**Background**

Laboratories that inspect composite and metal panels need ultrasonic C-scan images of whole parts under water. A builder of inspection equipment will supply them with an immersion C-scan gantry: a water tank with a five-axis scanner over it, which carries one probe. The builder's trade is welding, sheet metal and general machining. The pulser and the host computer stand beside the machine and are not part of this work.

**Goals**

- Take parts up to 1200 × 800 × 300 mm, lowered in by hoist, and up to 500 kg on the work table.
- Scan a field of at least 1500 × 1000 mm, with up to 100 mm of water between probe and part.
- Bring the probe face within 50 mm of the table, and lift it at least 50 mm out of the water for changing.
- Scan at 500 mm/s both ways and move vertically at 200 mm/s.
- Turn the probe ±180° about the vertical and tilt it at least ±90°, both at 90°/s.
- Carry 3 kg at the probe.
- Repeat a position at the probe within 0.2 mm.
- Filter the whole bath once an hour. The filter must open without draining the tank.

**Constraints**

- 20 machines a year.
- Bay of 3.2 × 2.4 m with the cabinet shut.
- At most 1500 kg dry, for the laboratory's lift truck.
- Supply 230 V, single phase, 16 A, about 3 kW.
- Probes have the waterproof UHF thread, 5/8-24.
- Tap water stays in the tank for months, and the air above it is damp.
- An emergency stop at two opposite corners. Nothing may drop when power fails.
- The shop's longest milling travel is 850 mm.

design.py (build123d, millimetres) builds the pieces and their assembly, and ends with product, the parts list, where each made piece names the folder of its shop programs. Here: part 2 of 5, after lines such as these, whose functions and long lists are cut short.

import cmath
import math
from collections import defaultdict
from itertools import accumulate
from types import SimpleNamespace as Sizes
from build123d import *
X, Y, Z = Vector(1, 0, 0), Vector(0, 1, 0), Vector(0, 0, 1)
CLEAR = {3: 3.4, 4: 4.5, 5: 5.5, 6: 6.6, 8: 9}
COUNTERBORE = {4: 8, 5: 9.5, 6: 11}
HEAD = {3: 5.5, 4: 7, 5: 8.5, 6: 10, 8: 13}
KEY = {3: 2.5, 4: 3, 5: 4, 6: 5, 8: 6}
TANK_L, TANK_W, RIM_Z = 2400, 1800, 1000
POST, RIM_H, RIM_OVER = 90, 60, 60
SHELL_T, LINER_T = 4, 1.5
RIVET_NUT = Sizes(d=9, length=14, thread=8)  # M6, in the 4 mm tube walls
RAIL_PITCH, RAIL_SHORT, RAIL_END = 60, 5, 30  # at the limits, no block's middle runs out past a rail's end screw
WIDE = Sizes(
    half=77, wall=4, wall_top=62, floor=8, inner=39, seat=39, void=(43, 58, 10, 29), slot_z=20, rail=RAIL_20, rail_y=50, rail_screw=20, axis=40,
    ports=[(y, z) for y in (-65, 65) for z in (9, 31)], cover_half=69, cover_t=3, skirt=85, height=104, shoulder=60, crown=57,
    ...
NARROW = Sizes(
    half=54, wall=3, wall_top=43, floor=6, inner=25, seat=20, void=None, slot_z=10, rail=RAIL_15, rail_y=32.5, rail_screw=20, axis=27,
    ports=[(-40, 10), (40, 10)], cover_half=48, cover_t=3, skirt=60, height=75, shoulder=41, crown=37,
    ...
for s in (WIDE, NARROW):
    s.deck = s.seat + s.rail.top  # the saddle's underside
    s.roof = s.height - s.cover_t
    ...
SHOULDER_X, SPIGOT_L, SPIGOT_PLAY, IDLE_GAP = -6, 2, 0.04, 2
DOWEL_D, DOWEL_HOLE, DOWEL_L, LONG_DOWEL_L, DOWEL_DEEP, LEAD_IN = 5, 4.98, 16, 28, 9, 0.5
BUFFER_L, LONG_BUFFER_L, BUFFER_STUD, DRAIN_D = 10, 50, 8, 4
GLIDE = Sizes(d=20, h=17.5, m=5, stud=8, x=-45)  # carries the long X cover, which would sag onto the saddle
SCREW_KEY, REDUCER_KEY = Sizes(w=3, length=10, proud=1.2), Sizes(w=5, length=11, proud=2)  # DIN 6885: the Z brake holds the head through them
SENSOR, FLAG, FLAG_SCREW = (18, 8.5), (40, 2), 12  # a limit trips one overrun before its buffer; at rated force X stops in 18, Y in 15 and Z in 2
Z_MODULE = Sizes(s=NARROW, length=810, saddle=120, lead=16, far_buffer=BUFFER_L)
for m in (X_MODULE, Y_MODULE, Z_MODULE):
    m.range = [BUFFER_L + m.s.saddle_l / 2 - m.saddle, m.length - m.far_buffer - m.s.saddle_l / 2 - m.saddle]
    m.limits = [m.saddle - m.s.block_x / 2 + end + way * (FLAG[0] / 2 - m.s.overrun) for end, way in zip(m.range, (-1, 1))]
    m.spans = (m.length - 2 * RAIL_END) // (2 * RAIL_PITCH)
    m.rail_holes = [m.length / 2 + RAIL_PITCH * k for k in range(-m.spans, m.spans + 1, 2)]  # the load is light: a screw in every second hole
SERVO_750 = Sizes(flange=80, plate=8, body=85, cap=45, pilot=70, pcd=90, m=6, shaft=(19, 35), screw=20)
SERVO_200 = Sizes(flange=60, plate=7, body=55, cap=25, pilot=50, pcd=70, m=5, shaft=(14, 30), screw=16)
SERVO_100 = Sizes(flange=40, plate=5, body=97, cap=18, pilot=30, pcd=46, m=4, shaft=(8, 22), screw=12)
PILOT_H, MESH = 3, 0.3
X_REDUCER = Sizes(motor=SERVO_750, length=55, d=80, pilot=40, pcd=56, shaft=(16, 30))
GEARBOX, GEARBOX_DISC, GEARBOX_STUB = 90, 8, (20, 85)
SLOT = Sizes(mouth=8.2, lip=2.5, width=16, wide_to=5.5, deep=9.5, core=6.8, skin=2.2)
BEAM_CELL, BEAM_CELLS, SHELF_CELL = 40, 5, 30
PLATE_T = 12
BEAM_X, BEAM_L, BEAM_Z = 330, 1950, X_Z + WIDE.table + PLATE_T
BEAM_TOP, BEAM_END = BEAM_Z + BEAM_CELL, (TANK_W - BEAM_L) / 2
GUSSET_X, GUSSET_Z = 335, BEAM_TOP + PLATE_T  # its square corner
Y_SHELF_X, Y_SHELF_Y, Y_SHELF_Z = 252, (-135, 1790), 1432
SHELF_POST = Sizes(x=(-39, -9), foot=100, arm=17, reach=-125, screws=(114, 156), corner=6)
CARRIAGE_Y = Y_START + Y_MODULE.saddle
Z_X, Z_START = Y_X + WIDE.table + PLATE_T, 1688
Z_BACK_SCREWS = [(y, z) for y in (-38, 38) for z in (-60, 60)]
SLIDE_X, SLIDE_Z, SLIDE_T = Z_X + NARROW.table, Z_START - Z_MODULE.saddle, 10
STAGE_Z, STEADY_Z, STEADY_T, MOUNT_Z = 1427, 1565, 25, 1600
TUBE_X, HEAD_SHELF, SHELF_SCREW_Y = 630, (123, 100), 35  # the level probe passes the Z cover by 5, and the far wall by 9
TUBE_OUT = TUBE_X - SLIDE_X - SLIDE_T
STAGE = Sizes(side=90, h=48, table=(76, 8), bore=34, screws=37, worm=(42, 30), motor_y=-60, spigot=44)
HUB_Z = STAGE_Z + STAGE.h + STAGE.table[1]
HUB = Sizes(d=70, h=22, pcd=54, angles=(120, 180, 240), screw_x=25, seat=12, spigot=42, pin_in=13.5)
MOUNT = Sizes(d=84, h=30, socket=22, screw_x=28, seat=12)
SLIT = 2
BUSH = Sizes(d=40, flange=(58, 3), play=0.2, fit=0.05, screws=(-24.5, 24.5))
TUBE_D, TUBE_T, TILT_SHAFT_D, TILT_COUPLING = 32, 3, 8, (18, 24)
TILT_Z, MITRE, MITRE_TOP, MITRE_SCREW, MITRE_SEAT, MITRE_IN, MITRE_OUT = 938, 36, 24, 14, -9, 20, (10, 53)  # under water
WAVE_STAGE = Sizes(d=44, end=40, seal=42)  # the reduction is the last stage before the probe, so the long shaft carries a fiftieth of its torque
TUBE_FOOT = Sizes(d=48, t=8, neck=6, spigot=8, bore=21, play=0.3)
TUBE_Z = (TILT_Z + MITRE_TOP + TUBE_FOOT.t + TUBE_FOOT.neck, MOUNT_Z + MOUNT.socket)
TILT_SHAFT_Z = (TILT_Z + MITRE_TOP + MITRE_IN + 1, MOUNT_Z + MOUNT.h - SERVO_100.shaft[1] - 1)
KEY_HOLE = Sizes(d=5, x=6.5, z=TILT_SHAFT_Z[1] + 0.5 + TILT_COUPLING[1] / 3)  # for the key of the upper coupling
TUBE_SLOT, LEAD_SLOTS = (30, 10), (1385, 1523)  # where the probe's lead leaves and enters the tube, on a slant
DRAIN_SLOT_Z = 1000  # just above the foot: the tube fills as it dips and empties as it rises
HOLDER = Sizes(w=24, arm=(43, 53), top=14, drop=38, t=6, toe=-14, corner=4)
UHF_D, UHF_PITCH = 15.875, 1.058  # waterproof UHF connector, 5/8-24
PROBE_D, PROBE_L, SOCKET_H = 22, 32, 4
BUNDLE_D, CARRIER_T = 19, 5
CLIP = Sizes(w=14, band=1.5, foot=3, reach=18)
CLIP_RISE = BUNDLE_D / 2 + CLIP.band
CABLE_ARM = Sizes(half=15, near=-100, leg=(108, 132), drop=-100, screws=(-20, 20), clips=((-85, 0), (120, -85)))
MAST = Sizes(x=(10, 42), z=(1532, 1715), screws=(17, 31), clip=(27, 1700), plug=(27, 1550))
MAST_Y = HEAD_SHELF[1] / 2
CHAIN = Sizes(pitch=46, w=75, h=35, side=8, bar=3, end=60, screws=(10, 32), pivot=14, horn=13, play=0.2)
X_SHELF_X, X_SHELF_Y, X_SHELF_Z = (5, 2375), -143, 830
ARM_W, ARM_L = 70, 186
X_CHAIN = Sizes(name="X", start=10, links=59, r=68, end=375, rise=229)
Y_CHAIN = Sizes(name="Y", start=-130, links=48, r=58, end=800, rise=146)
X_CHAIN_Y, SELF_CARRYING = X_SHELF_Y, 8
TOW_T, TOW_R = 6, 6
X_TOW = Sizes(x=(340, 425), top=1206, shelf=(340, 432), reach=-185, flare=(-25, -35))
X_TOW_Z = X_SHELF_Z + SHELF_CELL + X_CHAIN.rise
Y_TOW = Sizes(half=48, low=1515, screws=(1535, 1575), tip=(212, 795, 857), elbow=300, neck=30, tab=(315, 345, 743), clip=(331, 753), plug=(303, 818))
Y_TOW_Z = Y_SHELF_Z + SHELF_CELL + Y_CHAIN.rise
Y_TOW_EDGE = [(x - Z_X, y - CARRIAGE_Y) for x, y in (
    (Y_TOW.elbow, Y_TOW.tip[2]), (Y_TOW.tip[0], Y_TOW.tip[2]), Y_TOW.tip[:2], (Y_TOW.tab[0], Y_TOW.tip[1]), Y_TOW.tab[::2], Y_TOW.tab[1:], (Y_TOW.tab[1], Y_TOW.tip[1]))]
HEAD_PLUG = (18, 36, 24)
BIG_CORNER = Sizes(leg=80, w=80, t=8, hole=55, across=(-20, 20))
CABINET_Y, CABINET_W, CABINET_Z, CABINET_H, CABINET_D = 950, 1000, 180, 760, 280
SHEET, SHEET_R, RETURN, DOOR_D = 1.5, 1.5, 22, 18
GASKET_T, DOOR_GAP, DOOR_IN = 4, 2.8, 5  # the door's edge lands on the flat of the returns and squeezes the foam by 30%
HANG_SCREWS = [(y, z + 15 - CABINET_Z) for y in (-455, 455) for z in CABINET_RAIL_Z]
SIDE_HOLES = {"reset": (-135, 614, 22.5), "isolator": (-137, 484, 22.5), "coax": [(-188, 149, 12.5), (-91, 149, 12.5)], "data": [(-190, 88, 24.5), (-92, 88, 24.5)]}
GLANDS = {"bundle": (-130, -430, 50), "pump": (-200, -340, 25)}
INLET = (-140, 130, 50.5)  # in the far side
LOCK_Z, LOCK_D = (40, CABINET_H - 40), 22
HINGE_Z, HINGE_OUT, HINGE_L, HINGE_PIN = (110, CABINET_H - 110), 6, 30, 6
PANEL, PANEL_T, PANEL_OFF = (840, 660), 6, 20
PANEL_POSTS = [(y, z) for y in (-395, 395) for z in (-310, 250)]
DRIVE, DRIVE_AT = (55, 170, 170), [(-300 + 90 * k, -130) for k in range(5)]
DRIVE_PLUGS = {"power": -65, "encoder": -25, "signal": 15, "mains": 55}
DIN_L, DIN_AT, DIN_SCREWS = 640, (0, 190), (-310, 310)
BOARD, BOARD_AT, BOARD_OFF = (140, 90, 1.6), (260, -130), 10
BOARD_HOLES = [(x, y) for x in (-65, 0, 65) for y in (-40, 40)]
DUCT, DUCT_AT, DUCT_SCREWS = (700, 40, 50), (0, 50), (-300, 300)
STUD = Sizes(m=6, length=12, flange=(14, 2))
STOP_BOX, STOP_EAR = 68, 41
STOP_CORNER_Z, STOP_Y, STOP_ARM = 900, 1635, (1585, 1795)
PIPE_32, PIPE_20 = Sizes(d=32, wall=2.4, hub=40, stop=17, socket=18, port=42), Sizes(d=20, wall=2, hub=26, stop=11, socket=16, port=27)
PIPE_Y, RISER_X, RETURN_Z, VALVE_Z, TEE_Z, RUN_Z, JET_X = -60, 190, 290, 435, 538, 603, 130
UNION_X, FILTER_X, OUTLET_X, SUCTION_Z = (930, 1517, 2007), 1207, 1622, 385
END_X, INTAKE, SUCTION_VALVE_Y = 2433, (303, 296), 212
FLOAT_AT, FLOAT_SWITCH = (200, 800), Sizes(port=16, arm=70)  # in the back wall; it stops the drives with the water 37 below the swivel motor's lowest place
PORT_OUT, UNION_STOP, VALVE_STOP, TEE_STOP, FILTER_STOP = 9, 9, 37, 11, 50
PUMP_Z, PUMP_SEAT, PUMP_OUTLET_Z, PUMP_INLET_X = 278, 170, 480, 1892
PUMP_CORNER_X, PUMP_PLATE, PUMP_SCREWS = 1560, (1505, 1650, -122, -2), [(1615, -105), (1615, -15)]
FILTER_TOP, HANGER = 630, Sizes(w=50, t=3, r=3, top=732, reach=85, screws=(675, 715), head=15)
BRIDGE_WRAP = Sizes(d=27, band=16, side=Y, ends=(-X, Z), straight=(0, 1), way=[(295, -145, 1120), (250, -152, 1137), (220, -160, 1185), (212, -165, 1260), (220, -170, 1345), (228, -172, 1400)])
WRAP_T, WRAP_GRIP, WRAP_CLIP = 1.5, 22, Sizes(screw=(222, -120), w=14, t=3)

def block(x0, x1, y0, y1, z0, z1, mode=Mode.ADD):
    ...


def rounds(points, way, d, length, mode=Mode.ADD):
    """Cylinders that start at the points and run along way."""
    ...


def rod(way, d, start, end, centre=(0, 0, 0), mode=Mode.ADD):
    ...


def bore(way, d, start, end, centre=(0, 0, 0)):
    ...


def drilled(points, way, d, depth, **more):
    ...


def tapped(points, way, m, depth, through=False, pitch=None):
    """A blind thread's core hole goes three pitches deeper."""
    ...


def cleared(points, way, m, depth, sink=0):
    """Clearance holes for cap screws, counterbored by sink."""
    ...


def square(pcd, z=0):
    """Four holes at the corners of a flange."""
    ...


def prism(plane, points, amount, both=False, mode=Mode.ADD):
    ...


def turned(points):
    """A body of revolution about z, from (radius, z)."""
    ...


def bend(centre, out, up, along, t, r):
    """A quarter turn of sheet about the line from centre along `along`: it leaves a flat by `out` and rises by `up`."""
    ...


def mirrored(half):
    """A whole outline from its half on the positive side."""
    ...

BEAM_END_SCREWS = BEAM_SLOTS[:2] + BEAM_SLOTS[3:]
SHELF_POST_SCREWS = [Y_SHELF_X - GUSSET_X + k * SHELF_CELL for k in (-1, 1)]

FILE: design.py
def make_shelf_post():
    p, top = SHELF_POST, Y_SHELF_Z - GUSSET_Z
    with BuildPart() as plate:
        with BuildSketch(Plane.XZ) as outline:
            Polygon((p.x[0], p.foot), (p.x[1], p.foot), (p.x[1], top), (p.reach, top), (p.reach, top - p.arm), (p.x[0], top - p.arm), align=None)
            fillet(outline.vertices().sort_by_distance((p.x[0], top - p.arm, 0))[0], p.corner)
        extrude(amount=PLATE_T / 2, both=True)
        cleared([(sum(p.x) / 2, -PLATE_T / 2, z) for z in p.screws], Y, 6, PLATE_T)
        cleared([(x, 0, top) for x in SHELF_POST_SCREWS], -Z, 6, p.arm)
    return plate.part


def corner_plate(x0, x1, y0, y1):
    """Lies on a big corner bracket whose post is at y = 0."""
    block(x0, x1, y0, y1, 0, PLATE_T)
    tapped([(a, -BIG_CORNER.hole, PLATE_T) for a in BIG_CORNER.across], -Z, 6, PLATE_T, through=True)


ARM_SCREWS = [X_SHELF_Y + k * SHELF_CELL for k in (-1, 1)]


def make_shelf_arm():
    with BuildPart() as plate:
        corner_plate(-ARM_W / 2, ARM_W / 2, -ARM_L, -1)
        cleared([(0, y, PLATE_T) for y in ARM_SCREWS], -Z, 6, PLATE_T)
    return plate.part


def make_pump_plate():
    with BuildPart() as plate:
        corner_plate(PUMP_PLATE[0] - PUMP_CORNER_X, PUMP_PLATE[1] - PUMP_CORNER_X, *PUMP_PLATE[2:])
        cleared([(x - PUMP_CORNER_X, y, PLATE_T) for x, y in PUMP_SCREWS], -Z, 8, PLATE_T)
    return plate.part


STOP_POST_Y = TANK_W - POST / 2


def make_stop_plate():
    with BuildPart() as plate:
        corner_plate(STOP_POST_Y - STOP_ARM[1], STOP_POST_Y - STOP_ARM[0], -BIG_CORNER.leg, -1)
        tapped([(STOP_POST_Y - STOP_Y + e, -BIG_CORNER.leg / 2, PLATE_T) for e in (-STOP_EAR, STOP_EAR)], -Z, 4, PLATE_T, through=True)
    return plate.part


def make_x_tow_bracket():
    """Its origin lies on the beam's end face, level with the chain's seat."""
    t, r, reach = TOW_T, TOW_R, X_TOW.reach - BEAM_END
    with BuildPart() as bracket:
        block(*X_TOW.x, -t, 0, r, X_TOW.top - X_TOW_Z)
        bend((X_TOW.x[0], -t - r, r), Y, Z, X * (X_TOW.x[1] - X_TOW.x[0]), t, r)
        prism(Plane.XY.offset(-t), [(X_TOW.x[0], -t - r), (X_TOW.x[0], reach), (X_TOW.shelf[1], reach), (X_TOW.shelf[1], X_TOW.flare[1]), (X_TOW.x[1], X_TOW.flare[0]), (X_TOW.x[1], -t - r)], t)
        cleared([(x, -t, BEAM_Z + BEAM_CELL / 2 - X_TOW_Z) for x in BEAM_END_SCREWS[2:]], Y, 8, t)
        tapped([(X_CHAIN.end + x, X_CHAIN_Y - BEAM_END, 0) for x in CHAIN.screws], -Z, 6, t, through=True)
    return bracket.part


def make_y_tow_bracket():
    """Its origin lies on the back of the Z body, level with the chain's seat."""
    t, r, w = TOW_T, TOW_R, Y_TOW.half
    with BuildPart() as bracket:
        block(-t, 0, -w, w, Y_TOW.low - Y_TOW_Z, -t - r)
        bend((-t - r, -w, -t - r), X, -Z, Y * 2 * w, t, r)
        prism(Plane.XY.offset(-t), [(-t - r, -w), (-t - r, w), (-Y_TOW.neck, w), *Y_TOW_EDGE, (-Y_TOW.neck, -w)], t)
        cleared([(-t, y, z - Y_TOW_Z) for z in Y_TOW.screws for y, _ in Z_BACK_SCREWS[::2]], X, 6, t)
        tapped([(Y_SHELF_X - Z_X, Y_CHAIN.end + y - CARRIAGE_Y, 0) for y in CHAIN.screws], -Z, 6, t, through=True)
        for (x, y), m in ((Y_TOW.clip, 5), (Y_TOW.plug, 4)):
            tapped([(x - Z_X, y - CARRIAGE_Y, 0)], -Z, m, t, through=True)
    return bracket.part


def make_filter_hanger():
    """Its origin lies on the post's face, level with the filter's head."""
    h = HANGER
    with BuildPart() as hanger:
        block(-h.w / 2, h.w / 2, -h.t, 0, h.t + h.r, h.top - FILTER_TOP)
        bend((-h.w / 2, -h.t - h.r, h.t + h.r), Y, Z, X * h.w, h.t, h.r)
        block(-h.w / 2, h.w / 2, -h.reach, -h.t - h.r, 0, h.t)
        cleared([(0, -h.t, z - FILTER_TOP) for z in h.screws], Y, 6, h.t)
        cleared([(x, PIPE_Y, h.t) for x in (-h.head, h.head)], -Z, 5, h.t)
    return hanger.part


# ======== Probe head ========

SHELF_SCREWS = [(y, z - SLIDE_Z) for z in (STAGE_Z - PLATE_T / 2, STEADY_Z + STEADY_T / 2) for y in (-SHELF_SCREW_Y, 0, SHELF_SCREW_Y)]


def make_slide_plate():
    with BuildPart() as plate:
        block(0, SLIDE_T, -NARROW.saddle_half, NARROW.saddle_half, STAGE_Z - PLATE_T - SLIDE_Z, NARROW.saddle_l / 2)
        cleared([(SLIDE_T, y, z) for z, y in NARROW.wing_holes], -X, 5, SLIDE_T)
        drilled([(0, y, z) for z, y in NARROW.dowels], X, DOWEL_D + 0.1, SLIDE_T, through=True)
        cleared([(0, y, z) for y, z in SHELF_SCREWS], X, 5, SLIDE_T, sink=5.5)
    return plate.part


def head_shelf(t):
    """Stands out from the slide plate, about the tube's axis."""
    front, half = HEAD_SHELF[0] - TUBE_OUT, HEAD_SHELF[1] / 2
    prism(Plane.XY, [(x, y) for y, x in mirrored([(half, -TUBE_OUT), (half, front - 8), (half - 8, front)])], t)
    tapped([(-TUBE_OUT, y, t / 2) for y in (-SHELF_SCREW_Y, 0, SHELF_SCREW_Y)], X, 5, 13)


STAGE_SCREWS = [(i * STAGE.screws, j * STAGE.screws) for i, j in ((-0.5, -1), (-0.5, 1), (1, -1), (1, 1))]


def make_stage_shelf():
    with BuildPart() as shelf:
        head_shelf(PLATE_T)
        drilled([(0, 0, PLATE_T)], -Z, STAGE.spigot, PLATE_T, through=True, bored=True)  # H7: centres the stage
        cleared([(x, y, PLATE_T) for x, y in STAGE_SCREWS], -Z, 5, PLATE_T)
    return shelf.part


def make_steady():
    with BuildPart() as shelf:
        head_shelf(STEADY_T)
        drilled([(0, 0, STEADY_T)], -Z, BUSH.d, STEADY_T, through=True, bored=True)
        tapped([(0, y, STEADY_T) for y in BUSH.screws], -Z, 3, 7)
        tapped([(x, MAST_Y, STEADY_T / 2) for x in MAST.screws], -Y, 5, 9)
    return shelf.part


def make_bush():
    inner, outer, (flange, t) = (TUBE_D + BUSH.play) / 2, (BUSH.d - BUSH.fit) / 2, BUSH.flange
    with BuildPart() as bush:
        turned([(inner, 1), (inner + 1, 0), (outer - 1, 0), (outer, 1), (outer, STEADY_T), (flange / 2, STEADY_T), (flange / 2, STEADY_T + t), (inner + 1, STEADY_T + t), (inner, STEADY_T + t - 1)])
        cleared([(0, y, STEADY_T + t) for y in BUSH.screws], -Z, 3, t)
    return bush.part


def tube_clamp(c, socket, low=0):
    """A slit ring that one M5 screw draws onto the search tube; a spigot may reach down to low."""
    rod(Z, c.d, 0, c.h)
    drilled([(0, 0, low)], Z, TUBE_D, socket - low, through=socket == c.h, bored=True)
    block(0, c.d / 2, -SLIT / 2, SLIT / 2, low, c.h, Mode.SUBTRACT)
    start = Vector(c.screw_x, -c.d / 2, socket / 2)
    drilled([start], Y, COUNTERBORE[5], c.d / 2 - c.seat, flat=True, milled=True)
    cleared([start + Y * (c.d / 2 - c.seat)], Y, 5, c.seat)
    tapped([start + Y * (c.d + SLIT) / 2], Y, 5, 14)


HUB_SCREWS = [(HUB.pcd / 2 * math.cos(math.radians(a)), HUB.pcd / 2 * math.sin(math.radians(a))) for a in HUB.angles]


def make_tube_hub():
    with BuildPart() as hub:
        rod(Z, HUB.spigot - SPIGOT_PLAY, -SPIGOT_L, 0)  # centres it on the rotary table
        tube_clamp(HUB, HUB.h, -SPIGOT_L)
        drilled([(0, HUB.d / 2, HUB.h / 2)], -Y, DOWEL_HOLE, (HUB.d - TUBE_D) / 2 + 1, through=True, reamed=True)  # a pin sets the tube's height and its zero
        cleared([(x, y, 0) for x, y in HUB_SCREWS], Z, 4, HUB.h)
    return hub.part


def make_motor_mount():
    with BuildPart() as mount:
        tube_clamp(MOUNT, MOUNT.socket)
        drilled([(0, 0, 0)], Z, SERVO_100.pilot + 0.1, MOUNT.h, through=True, bored=True)
        drilled([(KEY_HOLE.x, -MOUNT.d / 2, KEY_HOLE.z - MOUNT_Z)], Y, KEY_HOLE.d, MOUNT.d / 2 - 12, through=True)
        tapped(square(SERVO_100.pcd, MOUNT.h), -Z, SERVO_100.m, 9)
    return mount.part


def make_search_tube():
    """Polished tube, h9. It floods as it dips, so all inside it is stainless."""
    length = TUBE_Z[1] - TUBE_Z[0]
    with BuildPart() as tube:
        rod(Z, TUBE_D, 0, length)
        bore(Z, TUBE_D - 2 * TUBE_T, 0, length)
        with BuildSketch(Plane.XZ):
            with Locations(*[(0, z - TUBE_Z[0]) for z in (DRAIN_SLOT_Z, *LEAD_SLOTS)]):
                SlotOverall(*TUBE_SLOT, rotation=90)
        extrude(amount=TUBE_D / 2, mode=Mode.SUBTRACT)
        drilled([(KEY_HOLE.x, -TUBE_D / 2, KEY_HOLE.z - TUBE_Z[0])], Y, KEY_HOLE.d, 8, through=True)
        drilled([(0, TUBE_D / 2, HUB_Z + HUB.h / 2 - TUBE_Z[0])], -Y, DOWEL_D + 0.1, TUBE_T + 1, through=True)
    return tube.part


def make_tilt_shaft():
    with BuildPart() as shaft:
        rod(Z, TILT_SHAFT_D, 0, TILT_SHAFT_Z[1] - TILT_SHAFT_Z[0])
    return shaft.part


MITRE_SCREWS = [(i * MITRE_SCREW, j * MITRE_SCREW) for i in (-1, 1) for j in (-1, 1)]


def make_tube_foot():
    f, spigot = TUBE_FOOT, (TUBE_D - TUBE_FOOT.play) / 2 - TUBE_T
    top = f.t + f.neck + f.spigot
    with BuildPart() as foot:
        turned([(f.bore / 2, 0), (f.d / 2, 0), (f.d / 2, f.t), (TUBE_D / 2, f.t), (TUBE_D / 2, f.t + f.neck), (spigot, f.t + f.neck), (spigot, top - 0.5), (spigot - 0.5, top), (f.bore / 2, top)])
        tapped([(x, y, 0) for x, y in MITRE_SCREWS], Z, 3, f.t, through=True)
    return foot.part


def make_probe_holder():
    h, low = HOLDER, -HOLDER.drop - HOLDER.t
    with BuildPart() as holder:
        with BuildSketch(Plane.YZ) as outline:
            Polygon((h.toe, low), (h.arm[1], low), (h.arm[1], h.top), (h.arm[0], h.top), (h.arm[0], -h.drop), (h.toe, -h.drop), align=None)
            fillet(outline.vertices().sort_by_distance((h.arm[0], -h.drop, 0))[0], h.corner + 2)
        extrude(amount=h.w / 2, both=True)
        drilled([(0, h.arm[1], 0)], -Y, MITRE_OUT[0], h.arm[1] - h.arm[0], through=True, reamed=True)
        tapped([(0, sum(h.arm) / 2, h.top)], -Z, 5, h.top - MITRE_OUT[0] / 2 + 1, through=True)
        tapped([(0, 0, low)], Z, 16, h.t, through=True, pitch=1)
    return holder.part


def make_cable_arm():
    """Lies across the front of the Z module's housing; x runs along the bridge and y up."""
    a = CABLE_ARM
    with BuildPart() as arm:
        prism(Plane.XY, [(a.near, -a.half), (a.leg[0], -a.half), (a.leg[0], a.drop), (a.leg[1], a.drop), (a.leg[1], a.half), (a.near, a.half)], CARRIER_T)
        fillet(arm.edges().filter_by(Axis.Z), 5)
        cleared([(x, 0, CARRIER_T) for x in a.screws], -Z, 5, CARRIER_T)
        tapped([(x, y, CARRIER_T) for x, y in a.clips], -Z, 5, CARRIER_T, through=True)
    return arm.part


def make_cable_mast():
    """Stands on the far edge of the steady; x runs from the tube's axis and y up from the steady's underside."""
    m = MAST
    with BuildPart() as mast:
        block(*m.x, m.z[0] - STEADY_Z, m.z[1] - STEADY_Z, 0, CARRIER_T)
        fillet(mast.edges().filter_by(Axis.Z), 5)
        cleared([(x, STEADY_T / 2, CARRIER_T) for x in m.screws], -Z, 5, CARRIER_T)
        drilled([(m.plug[0], m.plug[1] - STEADY_Z, CARRIER_T)], -Z, 12.5, CARRIER_T, through=True)
        tapped([(m.clip[0], m.clip[1] - STEADY_Z, CARRIER_T)], -Z, 5, CARRIER_T, through=True)
    return mast.part


# ======== Cabinet; its origin is the middle of its lower back edge ========

FOLD = SHEET + SHEET_R
FLANGE_TRIM = RETURN + 0.5
SIDE_SPOTS = [SIDE_HOLES["reset"], SIDE_HOLES["isolator"], *SIDE_HOLES["coax"], *SIDE_HOLES["data"]]


def make_cabinet_shell():
    w, d = CABINET_W / 2, CABINET_D
    with BuildPart() as shell:
        block(-SHEET, 0, FOLD - w, w - FOLD, 0, CABINET_H)
        for side in (-1, 1):
            bend((-FOLD, side * (w - FOLD), 0), Y * side, -X, Z * CABINET_H, SHEET, SHEET_R)
            block(FOLD - d, -FOLD, side * (w - SHEET), side * w, 0, CABINET_H)
            bend((FOLD - d, side * (w - FOLD), 0), -X, Y * -side, Z * CABINET_H, SHEET, SHEET_R)
            block(-d, SHEET - d, side * (w - RETURN), side * (w - FOLD), 0, CABINET_H)
        cleared([(0, y, z) for y, z in HANG_SCREWS] + [(0, y, z + CABINET_H / 2) for y, z in PANEL_POSTS], -X, 6, SHEET)
        for x, z, hole in SIDE_SPOTS:
            drilled([(x, -w, z)], Y, hole, SHEET, through=True)
        drilled([(INLET[0], w, INLET[1])], -Y, INLET[2], SHEET, through=True)
    return shell.part


def cabinet_end(up):
    """Fits inside the shell with its outer face on z = 0; a lip turns along `up` at the door."""
    w, d = CABINET_W / 2, CABINET_D
    half = [(w - FOLD, -SHEET), (w - SHEET, -FOLD), (w - SHEET, FOLD - d), (w - FLANGE_TRIM, FOLD - d)]
    prism(Plane.XY, [(x, y) for y, x in mirrored(half)], SHEET * up)
    bend((FOLD - d, FLANGE_TRIM - w, FOLD * up), -X, Z * up, Y * 2 * (w - FLANGE_TRIM), SHEET, SHEET_R)
    block(-d, SHEET - d, FLANGE_TRIM - w, w - FLANGE_TRIM, FOLD * up, RETURN * up)


def make_cabinet_top():
    with BuildPart() as sheet:
        cabinet_end(-1)
    return sheet.part


def make_cabinet_floor():
    with BuildPart() as sheet:
        cabinet_end(1)
        for x, y, thread in GLANDS.values():
            drilled([(x, y, 0)], Z, thread + 0.5, SHEET, through=True)
    return sheet.part


DOOR_X, DOOR_RELIEF = -CABINET_D - DOOR_GAP - DOOR_D, 1


def make_door():
    """A tray with its outer face on x = 0. Its corners are welded shut and dressed, but drawn as folded"""
    w, h, r = CABINET_W / 2 - DOOR_IN - FOLD, CABINET_H / 2 - DOOR_IN - FOLD, DOOR_RELIEF
    with BuildPart() as door:
        block(0, SHEET, -w, w, -h, h)
        for side in (-1, 1):
            bend((FOLD, side * w, r - h), Y * side, X, Z * 2 * (h - r), SHEET, SHEET_R)
            block(FOLD, DOOR_D, side * (w + SHEET_R), side * (w + FOLD), r - h, h - r)
            bend((FOLD, r - w, side * h), Z * side, X, Y * 2 * (w - r), SHEET, SHEET_R)
            block(FOLD, DOOR_D, r - w, w - r, side * (h + SHEET_R), side * (h + FOLD))
        drilled([(0, 0, z - CABINET_H / 2) for z in LOCK_Z], X, LOCK_D + 0.5, SHEET, through=True)
    return door.part


def make_door_gasket():
    with BuildPart() as gasket:
        with BuildSketch():
            RectangleRounded(CABINET_W - 2 * FOLD, CABINET_H - 2 * FOLD, 1)
            RectangleRounded(CABINET_W - 30, CABINET_H - 30, 3, mode=Mode.SUBTRACT)
        extrude(amount=GASKET_T)
    return gasket.part


DRIVE_SCREWS = [(x, y + e * (DRIVE[1] / 2 + 8)) for x, y in DRIVE_AT for e in (-1, 1)]
RAIL_SCREWS = [(DIN_AT[0] + x, DIN_AT[1]) for x in DIN_SCREWS]
BOARD_POSTS = [(BOARD_AT[0] + x, BOARD_AT[1] + y) for x, y in BOARD_HOLES]
DUCT_HOLES = [(DUCT_AT[0] + x, DUCT_AT[1]) for x in DUCT_SCREWS]
EARTH_AT, LUG = [(-380, 40 + 30 * k) for k in range(5)], Sizes(d=12, t=2, reach=11, h=14)


def make_mounting_plate():
    with BuildPart() as plate:
        with BuildSketch():
            RectangleRounded(*PANEL, 5)
        extrude(amount=-PANEL_T)
        cleared([(x, y, 0) for x, y in PANEL_POSTS], -Z, 6, PANEL_T)
        tapped([(x, y, 0) for x, y in DRIVE_SCREWS + RAIL_SCREWS + DUCT_HOLES], -Z, 4, PANEL_T, through=True)
        tapped([(x, y, 0) for x, y in EARTH_AT], -Z, STUD.m, PANEL_T, through=True)
        tapped([(x, y, 0) for x, y in BOARD_POSTS], -Z, 3, PANEL_T, through=True)
    return plate.part


def make_interface_board():
    with BuildPart() as board:
        Box(*BOARD, align=(Align.CENTER, Align.CENTER, Align.MIN))
        drilled([(x, y, BOARD[2]) for x, y in BOARD_HOLES], -Z, 3.2, BOARD[2], through=True)
    return board.part


# ======== Pipes, each from the bottom of one socket to the bottom of the next ========


def pipe(size, length):
    with BuildPart() as tube:
        rod(Z, size.d, 0, length)
        bore(Z, size.d - 2 * size.wall, 0, length)
    return tube.part


def make_stub_pipe():
    return pipe(PIPE_32, RUN_Z - PIPE_32.stop - PUMP_OUTLET_Z)


def make_port_pipe():
    return pipe(PIPE_32, POST - PORT_OUT - PIPE_Y - PIPE_32.stop)


def make_riser_pipe():
    return pipe(PIPE_32, VALVE_Z - VALVE_STOP - RETURN_Z - PIPE_32.stop)


def make_short_pipe():
    return pipe(PIPE_32, TEE_Z - TEE_STOP - VALVE_Z - VALVE_STOP)


def make_nipple_pipe():
    return pipe(PIPE_32, RUN_Z - PIPE_32.stop - TEE_Z - TEE_STOP)


def make_return_pipe():
    return pipe(PIPE_32, UNION_X[0] - UNION_STOP - RISER_X - PIPE_32.stop)


def make_filter_pipe():
    return pipe(PIPE_32, FILTER_X - FILTER_STOP - UNION_X[0] - UNION_STOP)


def make_delivery_pipe():
    return pipe(PIPE_32, UNION_X[1] - UNION_STOP - FILTER_X - FILTER_STOP)


def make_link_pipe():
    return pipe(PIPE_32, OUTLET_X - PIPE_32.stop - UNION_X[1] - UNION_STOP)


def make_suction_pipe():
    return pipe(PIPE_32, END_X - PIPE_32.stop - UNION_X[2] - UNION_STOP)


def make_branch_pipe():
    return pipe(PIPE_20, RISER_X - PIPE_32.stop - JET_X - PIPE_20.stop)


def make_jet_pipe():
    return pipe(PIPE_20, POST - PORT_OUT - PIPE_Y - PIPE_20.stop)


# ======== Bought parts ========


def cut(points, way, d, depth):
    rounds(points, way, d, depth, Mode.SUBTRACT)


def hexagon(flats, z0, z1, mode=Mode.ADD):
    with BuildSketch(Plane.XY.offset(z0)) as outline:
        RegularPolygon(flats / 2, 6, major_radius=False)
    extrude(outline.sketch, amount=z1 - z0, mode=mode)


def slab(w, h, r, z0, z1, mode=Mode.ADD):
    with BuildSketch(Plane.XY.offset(z0)) as outline:
        RectangleRounded(w, h, r)
    extrude(outline.sketch, amount=z1 - z0, mode=mode)


def make_cap_screw(m, length):
    tip = 0.1 * min(m + 0.5, 6)
    with BuildPart() as screw:
        turned([(0, -length), (m / 2 - tip, -length), (m / 2, tip - length), (m / 2, 0), (HEAD[m] / 2, 0), (HEAD[m] / 2, 0.9 * m), (HEAD[m] / 2 - 0.09 * m, m), (0, m)])
        hexagon(KEY[m], 0.45 * m, m, Mode.SUBTRACT)
    return screw.part


def make_button_screw(length):
    """M4, ISO 7380."""
    with BuildPart() as screw:
        turned([(0, -length), (1.55, -length), (2, 0.48 - length), (2, 0), (3.8, 0), (3.8, 0.33), (3.45, 0.88), (2.7, 1.65), (1.55, 2.2), (0, 2.2)])
        hexagon(2.5, 0.9, 2.2, Mode.SUBTRACT)
    return screw.part


def make_dowel(length):
    with BuildPart() as pin:
        rod(Z, DOWEL_D, 0, length)
        chamfer(pin.edges().filter_by(GeomType.CIRCLE), LEAD_IN)
    return pin.part


def make_nut(d, flats, height):
    with BuildPart() as nut:
        hexagon(flats, 0, height)
        bore(Z, d, 0, height)
    return nut.part


def make_slot_nut(slot, m, width, deep):
    """Lies under the lips of a slot whose face is z = 0."""
    with BuildPart() as nut:
        block(-8, 8, -width / 2, width / 2, -deep, -slot.lip)
        block(-8, 8, 0.2 - slot.mouth / 2, slot.mouth / 2 - 0.2, -slot.lip, -0.7)
        bore(Z, m, -deep, 0)
    return nut.part


def make_ring(inner, outer, width):
    with BuildPart() as ring:
        rod(Z, outer, 0, width)
        bore(Z, inner, 0, width)
    return ring.part


def race(size):
    return size[0] + 0.32 * (size[1] - size[0])


def make_inner_ring(size):
    return make_ring(size[0], race(size), size[2])


def make_outer_ring(size):
    return make_ring(race(size) + 0.6, size[1], size[2])


def make_lock_nut(s):
    d, length = s.lock
    with BuildPart() as nut:
        turned([(s.bearing[0] / 2, 0), (race(s.bearing) / 2, 0), (race(s.bearing) / 2, 1), (d / 2, 1.5), (d / 2, length), (s.bearing[0] / 2, length)])
        with PolarLocations(d / 2, 4):
            Box(3, 4, 2 * length, mode=Mode.SUBTRACT)
    return nut.part


def circlip_size(s):
    """DIN 471: groove diameter and thickness."""
    return (19, 1.2) if s is WIDE else (9.6, 1)


def make_circlip(s):
    groove, t = circlip_size(s)
    with BuildPart() as clip:
        rod(Z, race(s.idle_bearing) - 0.5, 0, t)
        bore(Z, groove, 0, t)
        block(0, groove, -1, 1, 0, t, Mode.SUBTRACT)
    return clip.part


def journal_end(s):
    """Where the lock nut's thread ends and the drive end begins."""
    return SHOULDER_X - 2 * s.bearing[2] - s.lock[1] - 2


def make_ball_screw(m):
    """Along z from the fixed bearing's end; the ball track is drawn at its major diameter."""
    s, end = m.s, m.length + IDLE_GAP
    r, journal, drive, idle, seat = s.screw_d / 2, s.bearing[0] / 2, s.drive_end[0] / 2, s.idle_bearing[0] / 2, end + s.idle_bearing[2]
    tip, (groove, t) = journal_end(s) - s.drive_end[1], circlip_size(s)
    with BuildPart() as screw:
        turned([(0, tip), (drive - 0.5, tip), (drive, tip + 0.5), (drive, journal_end(s)), (journal, journal_end(s)), (journal, SHOULDER_X), (r, SHOULDER_X), (r, end - 1), (r - 1, end),
                (idle, end), (idle, seat), (groove / 2, seat), (groove / 2, seat + t + 0.1), (idle, seat + t + 0.1), (idle, seat + 3.5), (idle - 0.5, seat + 4), (0, seat + 4)])
        if m is Z_MODULE:
            k = SCREW_KEY
            block(-k.w / 2, k.w / 2, drive + k.proud - k.w, drive, tip + 2, tip + 2 + k.length, Mode.SUBTRACT)
    return screw.part


def make_key():
    """Where it lies in the Z screw; its round ends are drawn square"""
    k, top, start = SCREW_KEY, NARROW.drive_end[0] / 2 + SCREW_KEY.proud, journal_end(NARROW) - NARROW.drive_end[1] + 2
    with BuildPart() as key:
        block(-k.w / 2, k.w / 2, top - k.w, top, start, start + k.length)
    return key.part


def make_ball_nut(s):
    with BuildPart() as nut:
        rod(X, s.flange_d, -s.flange_t, 0)
        block(-s.flange_t, 0, -s.flange_d, s.flange_d, -s.flat / 2, s.flat / 2, Mode.INTERSECT)
        rod(X, s.nut_d, 0, s.nut_l)
        bore(X, s.screw_d + 0.4, -s.flange_t, s.nut_l)
        cut([(-s.flange_t, y, z - s.axis) for y, z in s.nut_holes], X, CLEAR[s.nut_m], s.flange_t)
    return nut.part


def rail_section(r, play):
    w, waist, h = r.w / 2 + play, r.waist / 2 + play, r.h
    return mirrored([(w, 0), (w, 0.45 * h), (waist, 0.58 * h), (waist, 0.68 * h), (w, 0.8 * h), (w, h + play)])


def make_rail(m):
    r = m.s.rail
    with BuildPart() as rail:
        prism(Plane.YZ.offset(RAIL_SHORT), rail_section(r, 0), m.length - 2 * RAIL_SHORT)
        holes = [(m.length / 2 + RAIL_PITCH * k, 0, r.h) for k in range(-m.spans, m.spans + 1)]  # their caps are left off
        cut(holes, -Z, r.hole, r.h)
        cut(holes, -Z, r.head, r.sink)
    return rail.part


def block_holes(r):
    return [(i * r.holes[0] / 2, j * r.holes[1] / 2, r.top) for i in (-1, 1) for j in (-1, 1)]


def make_rail_block(r):
    with BuildPart() as runner:
        block(-r.steel_l / 2, r.steel_l / 2, -r.block_w / 2, r.block_w / 2, r.gap, r.top)
        block(-r.block_l / 2, r.block_l / 2, 0.6 - r.block_w / 2, r.block_w / 2 - 0.6, r.gap, r.top - 1.2)  # end caps with wipers
        prism(Plane.YZ, rail_section(r, 0.1), r.block_l, both=True, mode=Mode.SUBTRACT)
        cut(block_holes(r), -Z, r.m, r.deep)
    return runner.part


def make_buffer(s, length):
    r, stud = s.buffer_d / 2, s.buffer_m / 2
    with BuildPart() as buffer:
        turned([(0, -BUFFER_STUD), (stud, -BUFFER_STUD), (stud, 0), (r, 0), (r, length - 1), (r - 1, length), (0, length)])
    return buffer.part


def make_glide():
    g = GLIDE
    with BuildPart() as glide:
        turned([(0, -g.stud), (g.m / 2, -g.stud), (g.m / 2, 0), (g.d / 2, 0), (g.d / 2, g.h - 2), (g.d / 2 - 4, g.h), (0, g.h)])
    return glide.part


def make_rivet_nut():
    """Flush with the wall at z = 0; its thin head and the collar that setting raises are left off"""
    n = RIVET_NUT
    with BuildPart() as nut:
        turned([(3, -n.length), (n.d / 2, -n.length), (n.d / 2, 0), (3.6, 0), (3.6, n.thread - n.length), (3, n.thread - n.length)])
    return nut.part


def make_stud():
    with BuildPart() as stud:
        rod(Z, STUD.flange[0], 0, STUD.flange[1])
        rod(Z, STUD.m, 0, STUD.length)
    return stud.part


def make_grommet():
    """Its outer lip lies on the search tube at z = 0."""
    (length, width), neck, wall = TUBE_SLOT, 4.6, 1.5
    with BuildPart() as grommet:
        for z, lip, rise, taper in ((0, 1.5, 1.5, 20), (0, 0, -neck, 0), (-neck, 1, -1, 25)):  # outer lip, neck, inner lip
            with BuildSketch(Plane.XY.offset(z)):
                SlotOverall(length + 2 * lip, width + 2 * lip)
            extrude(amount=rise, taper=taper)
        with BuildSketch():
            SlotOverall(length - 2 * wall, width - 2 * wall)
        extrude(amount=2 * neck, both=True, mode=Mode.SUBTRACT)
    return grommet.part

def make_coupling(d, length, first, second, keys=()):
    """A clamp coupling about its middle, with the first bore toward +z."""
    with BuildPart() as coupling:
        turned([(second / 2, -length / 2), (d / 2, -length / 2), (d / 2, -length / 6), (d / 2 - 2, -length / 6), (d / 2 - 2, length / 6), (d / 2, length / 6), (d / 2, length / 2), (first / 2, length / 2), (first / 2, 0), *([(second / 2, 0)] if first != second else [])])
        cut([(0.36 * d, -d / 2, z * length / 3) for z in (-1, 1)], Y, d / 6, 0.35 * d)  # heads of its clamp screws
        for k, shaft, end in zip(keys, (first, second), (length / 2, -length / 2)):
            block(-shaft / 2 - k.proud - 0.2, 0, -k.w / 2 - 0.01, k.w / 2 + 0.01, 0, end, Mode.SUBTRACT)
    return coupling.part


def servo_section(m, z0, z1):
    """The square body, with its corners cut back for the flange screws."""
    half, back = m.flange / 2, m.pcd / 8**0.5 - HEAD[m.m] / 2 - 1
    quarter = [(half, back - 2), (half - 2, back), (back + 2, back), (back, back + 2), (back, half - 2), (back - 2, half)]
    prism(Plane.XY.offset(z0), mirrored([(u, -v) for u, v in reversed(quarter)] + quarter), z1 - z0)


def make_servo(m):
    with BuildPart() as motor:
        slab(m.flange, m.flange, 4, -m.plate, 0)
        servo_section(m, -m.body, -m.plate)
        rod(Z, m.pilot, 0, PILOT_H)
        cut(square(m.pcd), -Z, CLEAR[m.m], m.plate)
        bore(Z, m.shaft[0] + 0.1, 4 - m.body, PILOT_H)
        bore(Z, m.flange / 2 + 1, 12 - m.body, -m.plate - 6)
    return motor.part


def make_servo_cap(m, axial=False):
    """Encoder cover, with the power and encoder sockets on its +x side, or on its end."""
    end, half = -m.body - m.cap, m.flange / 2
    with BuildPart() as cap:
        servo_section(m, end + m.cap / 3, -m.body)
        rod(Z, 0.8 * m.flange, end, -m.body)
        for y in (-0.17, 0.17):
            across = (y - 0.11) * m.flange, (y + 0.11) * m.flange
            if axial:
                block(-0.11 * m.flange, 0.11 * m.flange, *across, end - 12, end)
            else:
                block(half - 1, half + 12, *across, end + m.cap / 3, -m.body)
    return cap.part


def make_servo_rotor(m):
    with BuildPart() as rotor:
        turned([(0, 4.5 - m.body), (m.shaft[0] / 2, 4.5 - m.body), (m.shaft[0] / 2, m.shaft[1] - 0.5), (m.shaft[0] / 2 - 0.5, m.shaft[1]), (0, m.shaft[1])])
        rod(Z, m.flange / 2, 12.5 - m.body, -m.plate - 6.5)  # its magnets
    return rotor.part


def reducer_split(r):
    """Where the input hub ends and the planet carrier begins."""
    return r.motor.shaft[1] + 2 - r.length


def make_reducer(r):
    m = r.motor
    with BuildPart() as case:
        rod(Z, r.d, -r.length, 0)
        slab(m.flange, m.flange, 4, -r.length, 15 - r.length)
        rod(Z, r.pilot, 0, PILOT_H)
        bore(Z, 30.2, -r.length, PILOT_H)
        bore(Z, m.pilot + 0.04, -r.length, PILOT_H + 1 - r.length)
        cut(square(m.pcd, -r.length), Z, m.m, 14)
        if r is X_REDUCER:
            cut(square(r.pcd), -Z, CLEAR[5], r.length)
            cut(square(r.pcd, -21), -Z, COUNTERBORE[5], r.length)
        else:
            cut(square(r.pcd), -Z, 4, 9)
    return case.part


def make_reducer_input(r):
    with BuildPart() as hub:
        rod(Z, 30, PILOT_H + 1.5 - r.length, reducer_split(r))
        bore(Z, r.motor.shaft[0], -r.length, reducer_split(r) - 1.5)
    return hub.part


def make_reducer_output(r):
    with BuildPart() as shaft:
        rod(Z, 30, reducer_split(r) + MESH, PILOT_H)
        rod(Z, r.shaft[0], PILOT_H, r.shaft[1])
        if r is X_REDUCER:
            block(0, r.shaft[0] / 2 + 2, -2.5, 2.5, 7, r.shaft[1] - 2)  # key, DIN 6885
        else:
            k = REDUCER_KEY
            block(-k.w / 2, k.w / 2, 0, r.shaft[0] / 2 + k.proud, r.shaft[1] - 2 - k.length, r.shaft[1] - 2)
    return shaft.part


GEARBOX_GRIP = 78


def make_gearbox(driven):
    """Right-angle gearbox: the cross shaft's stub points along +y, the output along +x. The driven one takes the reducer at -y."""
    half, m = GEARBOX / 2, SERVO_750
    corners = [(-half - GEARBOX_DISC, y, z) for y, z, _ in square(m.pcd)]
    with BuildPart() as case:
        Box(GEARBOX, GEARBOX, GEARBOX)
        chamfer(case.edges(), 2)
        rod(X, GEARBOX - 2, -half - GEARBOX_DISC, 0)
        rod(X, m.pilot, 0, half + PILOT_H)
        rod(Y, 72, 0, half + 6)
        rod(Y, 52, 0, half + 14)
        bore(Y, 30.2, PILOT_H + 0.5 - half, half + 14)
        bore(X, 25.2, 0, half + PILOT_H)
        cut(corners, X, CLEAR[6], GEARBOX + GEARBOX_DISC)
        cut(corners, X, COUNTERBORE[6], GEARBOX + GEARBOX_DISC - GEARBOX_GRIP)
        if driven:
            bore(Y, X_REDUCER.pilot + 0.04, -half, PILOT_H + 1 - half)
            cut([(x, -half, z) for x, z, _ in square(X_REDUCER.pcd)], Y, 5, 11)
    return case.part


def make_gearbox_shaft(driven):
    start, (d, length) = PILOT_H + 1 - GEARBOX / 2, X_REDUCER.shaft
    with BuildPart() as shaft:
        rod(Y, 30, start, GEARBOX / 2 + 14)
        rod(Y, GEARBOX_STUB[0], 0, GEARBOX_STUB[1])
        if driven:
            bore(Y, d, start, length + 1 - GEARBOX / 2)
            block(0, d / 2 + 2.2, start, length + 1 - GEARBOX / 2, -2.51, 2.51, Mode.SUBTRACT)
    return shaft.part


def make_gearbox_output():
    with BuildPart() as shaft:
        rod(X, 25, 15 + MESH, GEARBOX / 2 + PILOT_H)
        rod(X, SERVO_750.shaft[0], GEARBOX / 2, GEARBOX / 2 + SERVO_750.shaft[1])
    return shaft.part


STAGE_MOTOR_HOLES = [(STAGE.worm[0] + x, STAGE.motor_y, STAGE.worm[1] + z) for x, z, _ in square(SERVO_200.pcd)]


def make_stage():
    g, half, (x, z) = STAGE, SERVO_200.flange / 2, STAGE.worm
    with BuildPart() as case:
        slab(g.side, g.side, 4, 0, g.h)
        rod(Y, 36, g.motor_y, g.side / 2 + 4, (x, 0, z))
        block(x - half, x + half, g.motor_y, -g.side / 2, z - half, z + half)
        rod(Z, g.spigot - SPIGOT_PLAY, -SPIGOT_L, 0)
        bore(Z, g.bore + 2, -SPIGOT_L, g.h)
        bore(Z, 60.2, 3, g.h)
        bore(Y, 22.2, g.motor_y, 40.5, (x, 0, z))
        bore(Y, SERVO_200.pilot + 0.04, g.motor_y, g.motor_y + PILOT_H + 1, (x, 0, z))
        cut(STAGE_MOTOR_HOLES, Y, SERVO_200.m, 12)
        cut([(x, y, 0) for x, y in STAGE_SCREWS], Z, 5, 10)
    return case.part


def make_stage_table():
    g, top = STAGE, STAGE.h + STAGE.table[1]
    with BuildPart() as table:
        turned([(g.bore / 2, 3.1), (30, 3.1), (30, g.h + 0.1), (g.table[0] / 2, g.h + 0.1), (g.table[0] / 2, top), (g.bore / 2, top)])
        cut([(x, y, top) for x, y in HUB_SCREWS], -Z, 4, 10)
        bore(Z, HUB.spigot, top - SPIGOT_L - 1, top)
    return table.part


def make_stage_worm():
    with BuildPart() as worm:
        rod(Y, 22, STAGE.motor_y + PILOT_H + 1.5, 40)
        bore(Y, SERVO_200.shaft[0], STAGE.motor_y, STAGE.motor_y + SERVO_200.shaft[1] + 0.5)
    return worm.part


def make_mitre_box():
    """The mitre pair lies in the cube, the strain wave stage in the barrel at its side."""
    half, w = MITRE / 2, WAVE_STAGE
    with BuildPart() as case:
        slab(MITRE, MITRE, 2, -half, MITRE_TOP)
        rod(Z, TUBE_FOOT.bore - 0.1, 0, MITRE_TOP + 2)
        rod(Y, w.d, half, w.end)
        rod(Y, 22, w.end, w.seal)  # holds the lip seal
        bore(Z, TILT_SHAFT_D + 0.1, 0, MITRE_TOP + 2)
        bore(Y, MITRE_OUT[0] + 0.1, -12.5, w.seal)
        cut([(x, y, -half) for x, y in MITRE_SCREWS], Z, CLEAR[3], half + MITRE_TOP)
        cut([(x, y, -half) for x, y in MITRE_SCREWS], Z, 6, half + MITRE_SEAT)
    return case.part


def make_mitre_input():
    with BuildPart() as shaft:
        rod(Z, TILT_SHAFT_D, MITRE_OUT[0] / 2 + MESH, MITRE_TOP + MITRE_IN)
    return shaft.part


def make_mitre_output():
    d, end = MITRE_OUT
    with BuildPart() as shaft:
        rod(Y, d, -12, end)
        block(-d, d, HOLDER.arm[0], end, d / 2 - 1, d, Mode.SUBTRACT)  # flat for the set screw
    return shaft.part


def make_set_screw(m, length):
    with BuildPart() as screw:
        turned([(0, -length), (m / 2 - 0.45, -length), (m / 2, 0.48 - length), (m / 2, 0), (0, 0)])
        hexagon(m / 2, -m / 2, 0, Mode.SUBTRACT)
    return screw.part


def make_probe_socket():
    with BuildPart() as socket:
        rod(Z, 16, 0, HOLDER.t)
        rod(Z, 9, 0, HOLDER.t + 5)
        hexagon(20, -SOCKET_H, 0)
        rod(Z, UHF_D, -SOCKET_H - 10, 0)
    return socket.part


def make_probe():
    r = PROBE_D / 2
    with BuildPart() as probe:
        turned([(0, 1.5 - PROBE_L), (r - 3, -PROBE_L), (r - 1.5, -PROBE_L), (r - 1.5, -16), (r, -16), (r, 0), (UHF_D / 2, 0), (UHF_D / 2, -11), (0, -11)])
    return probe.part


def make_sensor():
    """Its screw is at the origin; it senses on top, toward +y."""
    w, t = SENSOR
    with BuildPart() as sensor:
        block(-w / 2, w / 2, -8, 32, 0, t)
        bore(Z, CLEAR[4], 0, t)
        bore(Z, COUNTERBORE[4], t - 1.5, t)
    return sensor.part


def chain_cheeks(start, end, pivots):
    """Both cheeks from x = start to end; at each pivot (x, way) they are halved, and lap the next piece on the side `way`."""
    k, lap = CHAIN, (CHAIN.side - CHAIN.play) / 2
    block(start, end, -k.w / 2, k.w / 2, -k.h / 2, k.h / 2)
    cut([(x, -k.w / 2, 0) for x, _ in pivots], Y, k.h + 3 * k.play, k.w)
    for x, way in pivots:
        middle, bore_d = k.w / 2 - k.side / 2 + way * (lap + k.play) / 2, k.pivot + k.play * (way < 0)
        for y in (-middle, middle):
            rod(Y, k.h, y - lap / 2, y + lap / 2, (x, 0, 0))
            block(x, x - way * (k.h / 2 + 1), y - lap / 2, y + lap / 2, -k.h / 2, k.h / 2)
            bore(Y, bore_d, y - lap / 2, y + lap / 2, (x, 0, 0))
    block(start, end, k.side - k.w / 2, k.w / 2 - k.side, k.bar - k.h / 2, k.h / 2 - k.bar, Mode.SUBTRACT)


def make_chain_link():
    """From its own pivot to the next; it bends toward +z, where its cover is shorter. Its moulded stops are left off"""
    k, inside = CHAIN, CHAIN.w / 2 - CHAIN.side - CHAIN.play
    with BuildPart() as link:
        chain_cheeks(k.horn, k.pitch - k.horn, [(0, -1), (k.pitch, 1)])
        block(1.5, k.pitch - 1.5, -inside, inside, -k.h / 2, k.bar - k.h / 2)
        block(8, k.pitch - 8, -inside, inside, k.h / 2 - k.bar, k.h / 2)
    return link.part


def make_chain_bracket(way):
    """An open end piece about its pivot: the fixed one (1) reaches back, the moving one (-1) forward and upside down."""
    k, inside = CHAIN, CHAIN.w / 2 - CHAIN.side
    sole = -way * (k.h / 2 + k.play)
    with BuildPart() as bracket:
        chain_cheeks(-way * k.end, -way * k.horn, [(0, way)])
        block(-way * k.end, 0, -inside, inside, -k.h / 2, k.h / 2, Mode.SUBTRACT)
        block(-way * k.end, -way * 19, -k.w / 2, k.w / 2, sole, sole + way * k.bar)
        cut([(way * (x - k.end), 0, sole) for x in k.screws], Z * way, CLEAR[6], k.bar)
    return bracket.part


def make_shelf_cap():
    with BuildPart() as cap:
        with BuildSketch():
            RectangleRounded(3 * SHELF_CELL, SHELF_CELL, 2)
        extrude(amount=3)
        for x in (-SHELF_CELL, 0, SHELF_CELL):
            rod(Z, SLOT.core + 0.1, -8, 0, (x, 0, 0))
    return cap.part


def make_chain_pin():
    with BuildPart() as pin:
        rod(Z, CHAIN.pivot, CHAIN.play - CHAIN.side, 0)
    return pin.part


def stations(w):
    """Where each band of a wrap begins: point, direction."""
    line = Edge.make_spline([Vector(p) for p in w.way], [Vector(way).normalized() for way in w.ends], scale=False)
    bands = round(line.length / w.band)
    marks = [(line @ (k / bands), line % (k / bands)) for k in range(bands + 1)]
    return [(line @ 0 - line % 0 * WRAP_GRIP, line % 0)] * w.straight[0] + marks + [(line @ 1 + line % 1 * WRAP_GRIP, line % 1)] * w.straight[1]


def make_wrap_clip():
    """Hangs under the Y shelf by one screw at the origin, and snaps round the wrap."""
    c, d = WRAP_CLIP, BRIDGE_WRAP.d
    x, y, low = Vector(BRIDGE_WRAP.way[-1]) - Vector(*c.screw, Y_SHELF_Z)
    with BuildPart() as clip:
        block(-c.w / 2, c.w / 2, -24, 8, -c.t, 0)
        block(-c.w / 2, c.w / 2, -24, -20, low + 5, 0)
        block(-c.w / 2, c.w / 2, y, -20, low + 5, low + 17)
        rod(Z, d + 2 * c.t, low + 5, low + 17, (x, y, 0))
        bore(Z, d, low, 0, (x, y, 0))
        block(x - 6, x + 6, y - d, y, low, 0, Mode.SUBTRACT)
        bore(Z, CLEAR[6], -c.t, 0)
    return clip.part


def make_bundle_clip():
    """A P-clip on its screw at the origin; the bundle runs along y."""
    c, ring = CLIP, (CLIP.reach, 0, CLIP_RISE)
    with BuildPart() as clip:
        block(-7, c.reach, -c.w / 2, c.w / 2, 0, c.foot)
        rod(Y, 2 * CLIP_RISE, -c.w / 2, c.w / 2, ring)
        bore(Y, BUNDLE_D, -c.w / 2, c.w / 2, ring)
        bore(Z, CLEAR[5], 0, c.foot)
    return clip.part


def make_head_plug():
    w, length, h = HEAD_PLUG
    with BuildPart() as plug:
        slab(w, length, 1, 0, h)
        block(-w / 2, w / 2, -6, 6, 6, h, Mode.SUBTRACT)
        bore(Z, CLEAR[4], 0, 6)
    return plug.part


def make_float_switch():
    """z = 0 is the tank's outer face."""
    d, inside = FLOAT_SWITCH.port, -PORT_WALL - PORT_SEAL
    with BuildPart() as switch:
        rod(Z, d, inside, 18)
        rod(Z, d + 10, inside - 5, inside)
        rod(Z, 8, inside - 25, inside)
        rod(Z, 17, inside - FLOAT_SWITCH.arm, inside - 25)
    return switch.part


def make_wrap(w):
    """Its turns are drawn as closed bands"""
    marks = stations(w)
    outside = [(p + way * shift, way, w.d - waist) for p, way in marks for shift, waist in ((-2, 0), (0, 1.4), (2, 0))][1:-1]
    inside = [(p, way, w.d - 2 * WRAP_T) for p, way in reversed(marks)]
    rings = [Plane(p, x_dir=way.cross(w.side), z_dir=way) * Edge.make_circle(d / 2) for p, way, d in outside + inside]
    with BuildPart() as wrap:
        add(Solid(Shell([Face.make_surface_from_curves(a, b) for a, b in zip(rings, rings[1:] + rings[:1])])))
    return wrap.part


def make_corner(c):
    """Hangs on a face at y = 0 and carries on its top at z = 0."""
    with BuildPart() as bracket:
        prism(Plane.YZ, [(0, 0), (-c.leg, 0), (-c.leg, -c.t), (-c.t, -c.leg), (0, -c.leg)], c.w / 2, both=True)
        block(3.5 - c.w / 2, c.w / 2 - 3.5, -c.leg, -c.t, -c.leg, -c.t, Mode.SUBTRACT)
        if len(c.across) > 1:  # the wide one has a middle rib, and flutes in its top
            prism(Plane.YZ, [(0, 0), (-c.leg / 2, 0), (-c.leg / 2, -c.t), (-c.t, -c.leg / 2), (0, -c.leg / 2)], 1.75, both=True)
            for x in (-32, -8, 8, 32):
                block(x - 3, x + 3, 4 - c.leg, -4, -1.5, 0, Mode.SUBTRACT)
        cut([(a, 0, -c.hole) for a in c.across], -Y, CLEAR[6], c.t)
        cut([(a, -c.hole, 0) for a in c.across], -Z, CLEAR[6], c.t)
    return bracket.part


def make_levelling_foot(d, m, height, socket=0):
    with BuildPart() as foot:
        turned([(0, 0), (0.46 * d, 0), (0.46 * d, 0.06 * d), (d / 2, 0.06 * d), (d / 2, 0.11 * d), (m, 0.19 * d), (m / 2, 0.19 * d), (m / 2, height), (0, height)])
        hexagon(1.2 * m, 0.19 * d, 0.29 * d)
        if socket:
            hexagon(socket, height - socket, height, Mode.SUBTRACT)
    return foot.part


def make_panel_part(d, bezel, proud, behind, way=0):
    """A button, socket or gland: its bezel stands on the panel at z = 0, its thread reaches behind; way is its bore."""
    with BuildPart() as part:
        turned([(0, -behind), (d / 2, -behind), (d / 2, 0), (bezel / 2, 0), (bezel / 2, 0.4 * proud), (0.43 * bezel, 0.5 * proud), (0.43 * bezel, 0.85 * proud), (0.36 * bezel, proud), (0, proud)])
        if way:
            bore(Z, way, -behind, proud)
    return part.part


def make_isolator_plate():
    with BuildPart() as plate:
        slab(64, 64, 4, 0, 8)
        rod(Z, 22, -14, 0)
        bore(Z, 8.1, -14, 8)
    return plate.part


def make_isolator_knob():
    with BuildPart() as knob:
        rod(Z, 56, 8.1, 20)
        slab(12, 62, 4, 12, 34)
        rod(Z, 8, -13, 10)
    return knob.part


def make_isolator_block():
    with BuildPart() as contacts:
        slab(50, 56, 3, 0, 60)
        bore(Z, 22, 0, 14)
    return contacts.part


def make_stop_base():
    with BuildPart() as base:
        slab(STOP_BOX, STOP_BOX, 6, 0, 30)
        slab(2 * STOP_EAR + 12, 16, 5, 0, 4)
        cut([(x, 0, 0) for x in (-STOP_EAR, STOP_EAR)], Z, CLEAR[4], 4)
    return base.part


def make_stop_lid():
    with BuildPart() as lid:
        slab(STOP_BOX, STOP_BOX, 6, 30, 53)
        chamfer(lid.edges().group_by(Axis.Z)[-1], 2)
    return lid.part


def make_stop_button():
    with BuildPart() as button:
        turned([(0, 53), (14, 53), (14, 70), (20, 72), (20, 82), (14, 87), (0, 88)])
    return button.part


def make_hinge_knuckle(way, bore_d):
    """The cabinet's half (-1) lies under the door's (1)."""
    with BuildPart() as half:
        rod(Z * way, 11, 0, HINGE_L)
        block(0, -15 * way, -HINGE_OUT, -2, way, way * HINGE_L)
        if way > 0:
            block(-3, -15, -HINGE_OUT - DOOR_IN, -HINGE_OUT, 1, HINGE_L)
        bore(Z * way, bore_d, 0, HINGE_L)
    return half.part


def make_hinge_pin():
    with BuildPart() as pin:
        rod(Z, HINGE_PIN, -HINGE_L, HINGE_L + 0.5)
        rod(Z, 10, HINGE_L + 0.5, HINGE_L + 3)
    return pin.part


def make_earth_lug():
    """A ring on a toothed washer, with its barrel turned up."""
    with BuildPart() as lug:
        rod(Z, LUG.d, 0, LUG.t)
        block(-LUG.reach, 0, -2.5, 2.5, 0, LUG.t)
        rod(Z, 5.5, 0, LUG.h, (-LUG.reach, 0, 0))
        bore(Z, CLEAR[STUD.m], 0, LUG.t)
    return lug.part


TONGUE_Z = -DOOR_D - DOOR_GAP - SHEET


def make_lock_body():
    with BuildPart() as body:
        turned([(6.05, -DOOR_D), (LOCK_D / 2, -DOOR_D), (LOCK_D / 2, 0), (14, 0), (13, 5), (6.05, 5)])
    return body.part


def make_lock_insert():
    with BuildPart() as insert:
        rod(Z, 12, TONGUE_Z, 5.1)
        slab(9, 36, 3, 5.1, 14)
    return insert.part


def make_lock_tongue():
    with BuildPart() as tongue:
        prism(Plane.YZ.offset(-9), mirrored([(9, TONGUE_Z - 3), (9, TONGUE_Z - 2), (4, TONGUE_Z)]), 39)  # its ramps draw the door in
    return tongue.part


def make_standoff(m, flats, length, stud=0):
    with BuildPart() as post:
        hexagon(flats, 0, length)
        bore(Z, m, length - 6 if stud else 0, length)
        if stud:
            rod(Z, m, -stud, 0)
    return post.part


def make_servo_drive():
    w, h, d = DRIVE
    with BuildPart() as drive:
        block(-w / 2, w / 2, -h / 2, h / 2, 0, d)
        block(-w / 2, w / 2, -h / 2 - 15, h / 2 + 15, 0, 4)
        cut([(0, e * (h / 2 + 8), 0) for e in (-1, 1)], Z, CLEAR[4], 4)
        for k in range(4):  # fins of the heat sink
            block(w / 2 - 12, w / 2, -h / 2, h / 2, 20 + 20 * k, 32 + 20 * k, Mode.SUBTRACT)
        for y in DRIVE_PLUGS.values():
            block(-18, -4, y - 15, y + 15, d, d + 14)
    return drive.part


def make_din_rail():  # top hat 35 x 7.5, EN 60715
    with BuildPart() as rail:
        prism(Plane.YZ, mirrored([(13.5, 0), (13.5, 6.5), (17.5, 6.5), (17.5, 7.5), (12.5, 7.5), (12.5, 1)]), DIN_L / 2, both=True)
        cut([(x, 0, 0) for x in DIN_SCREWS], Z, CLEAR[4], 1)
    return rail.part


def make_rail_device(w, h, d):
    with BuildPart() as device:
        block(-w / 2, w / 2, -h / 2, h / 2, 4, 0.75 * d)
        block(-w / 2, w / 2, -22.5, 22.5, 4, d)
        block(-w / 2, w / 2, -15, 15, 4, 7.5, Mode.SUBTRACT)
        block(-w / 2, w / 2, -17.5, 17.5, 6.5, 7.5, Mode.SUBTRACT)
    return device.part


def make_duct():
    length, w, h = DUCT
    with BuildPart() as duct:
        block(-length / 2, length / 2, -w / 2, w / 2, 0, h)
        block(-length / 2, length / 2, 2 - w / 2, w / 2 - 2, 2, h, Mode.SUBTRACT)
        with Locations((0, 0, h)), GridLocations(25, 1, 27, 1):
            Box(10, w, 2 * (h - 10), mode=Mode.SUBTRACT)
        cut([(x, 0, 0) for x in DUCT_SCREWS], Z, CLEAR[4], 2)
    return duct.part


def make_inline_plug():
    with BuildPart() as plug:
        rod(Y, 28, -30, 30, (0, 0, 18))
        rod(Y, 18, -42, 42, (0, 0, 18))
        block(-12, 12, -14, 14, 0, 8)  # its adhesive saddle
    return plug.part


def sockets(size, ends):
    """Solvent-weld sockets: for each (way, stop) a hub, and a pipe's room from the stop outward."""
    for way, stop in ends:
        rod(way, size.hub, 0, stop + size.socket)
    for way, stop in ends:
        bore(way, size.d + 0.1, stop, stop + size.socket)
        bore(way, size.d - 2 * size.wall, 0, stop)


def make_elbow(size):
    """Its sockets open toward +x and +z."""
    with BuildPart() as elbow:
        Sphere(size.hub / 2 + 0.5)
        sockets(size, [(X, size.stop), (Z, size.stop)])
        Sphere(size.d / 2 - size.wall + 0.5, mode=Mode.SUBTRACT)
    return elbow.part


def make_tee():
    with BuildPart() as tee:
        rod(X, PIPE_20.hub, 0, PIPE_32.stop + PIPE_20.socket)
        sockets(PIPE_32, [(Z, TEE_STOP), (-Z, TEE_STOP)])
        bore(X, PIPE_20.d + 0.1, PIPE_32.stop, PIPE_32.stop + PIPE_20.socket)
        bore(X, PIPE_20.d - 2 * PIPE_20.wall, 0, PIPE_32.stop)
    return tee.part


def make_union():
    with BuildPart() as union:
        turned([(0, -16), (30, -16), (35, -11), (35, 11), (30, 16), (0, 16)])
        sockets(PIPE_32, [(Z, UNION_STOP), (-Z, UNION_STOP)])
    return union.part


def make_valve():
    """The flow runs along z, the stem points along +x."""
    with BuildPart() as body:
        rod(Z, 48, -28, 28)
        rod(Z, 58, 26, 48)
        rod(Z, 58, -48, -26)
        rod(X, 26, 0, 36)
        sockets(PIPE_32, [(Z, VALVE_STOP), (-Z, VALVE_STOP)])
        Sphere(19.05, mode=Mode.SUBTRACT)
        bore(X, 12.1, 0, 36)
    return body.part


def make_valve_handle():
    with BuildPart() as handle:
        Sphere(19)
        rod(X, 12, 0, 40)
        bore(Z, 25, -19, 19)
        prism(Plane.XZ, [(x, z) for z, x in mirrored([(20, 36.2), (57, 44), (57, 58)])], 11, both=True)
    return handle.part


PORT_WALL, PORT_SEAL, SEAL_T = SHELL_T + LINER_T, 2, 2.5  # the nut squeezes the seal by a fifth
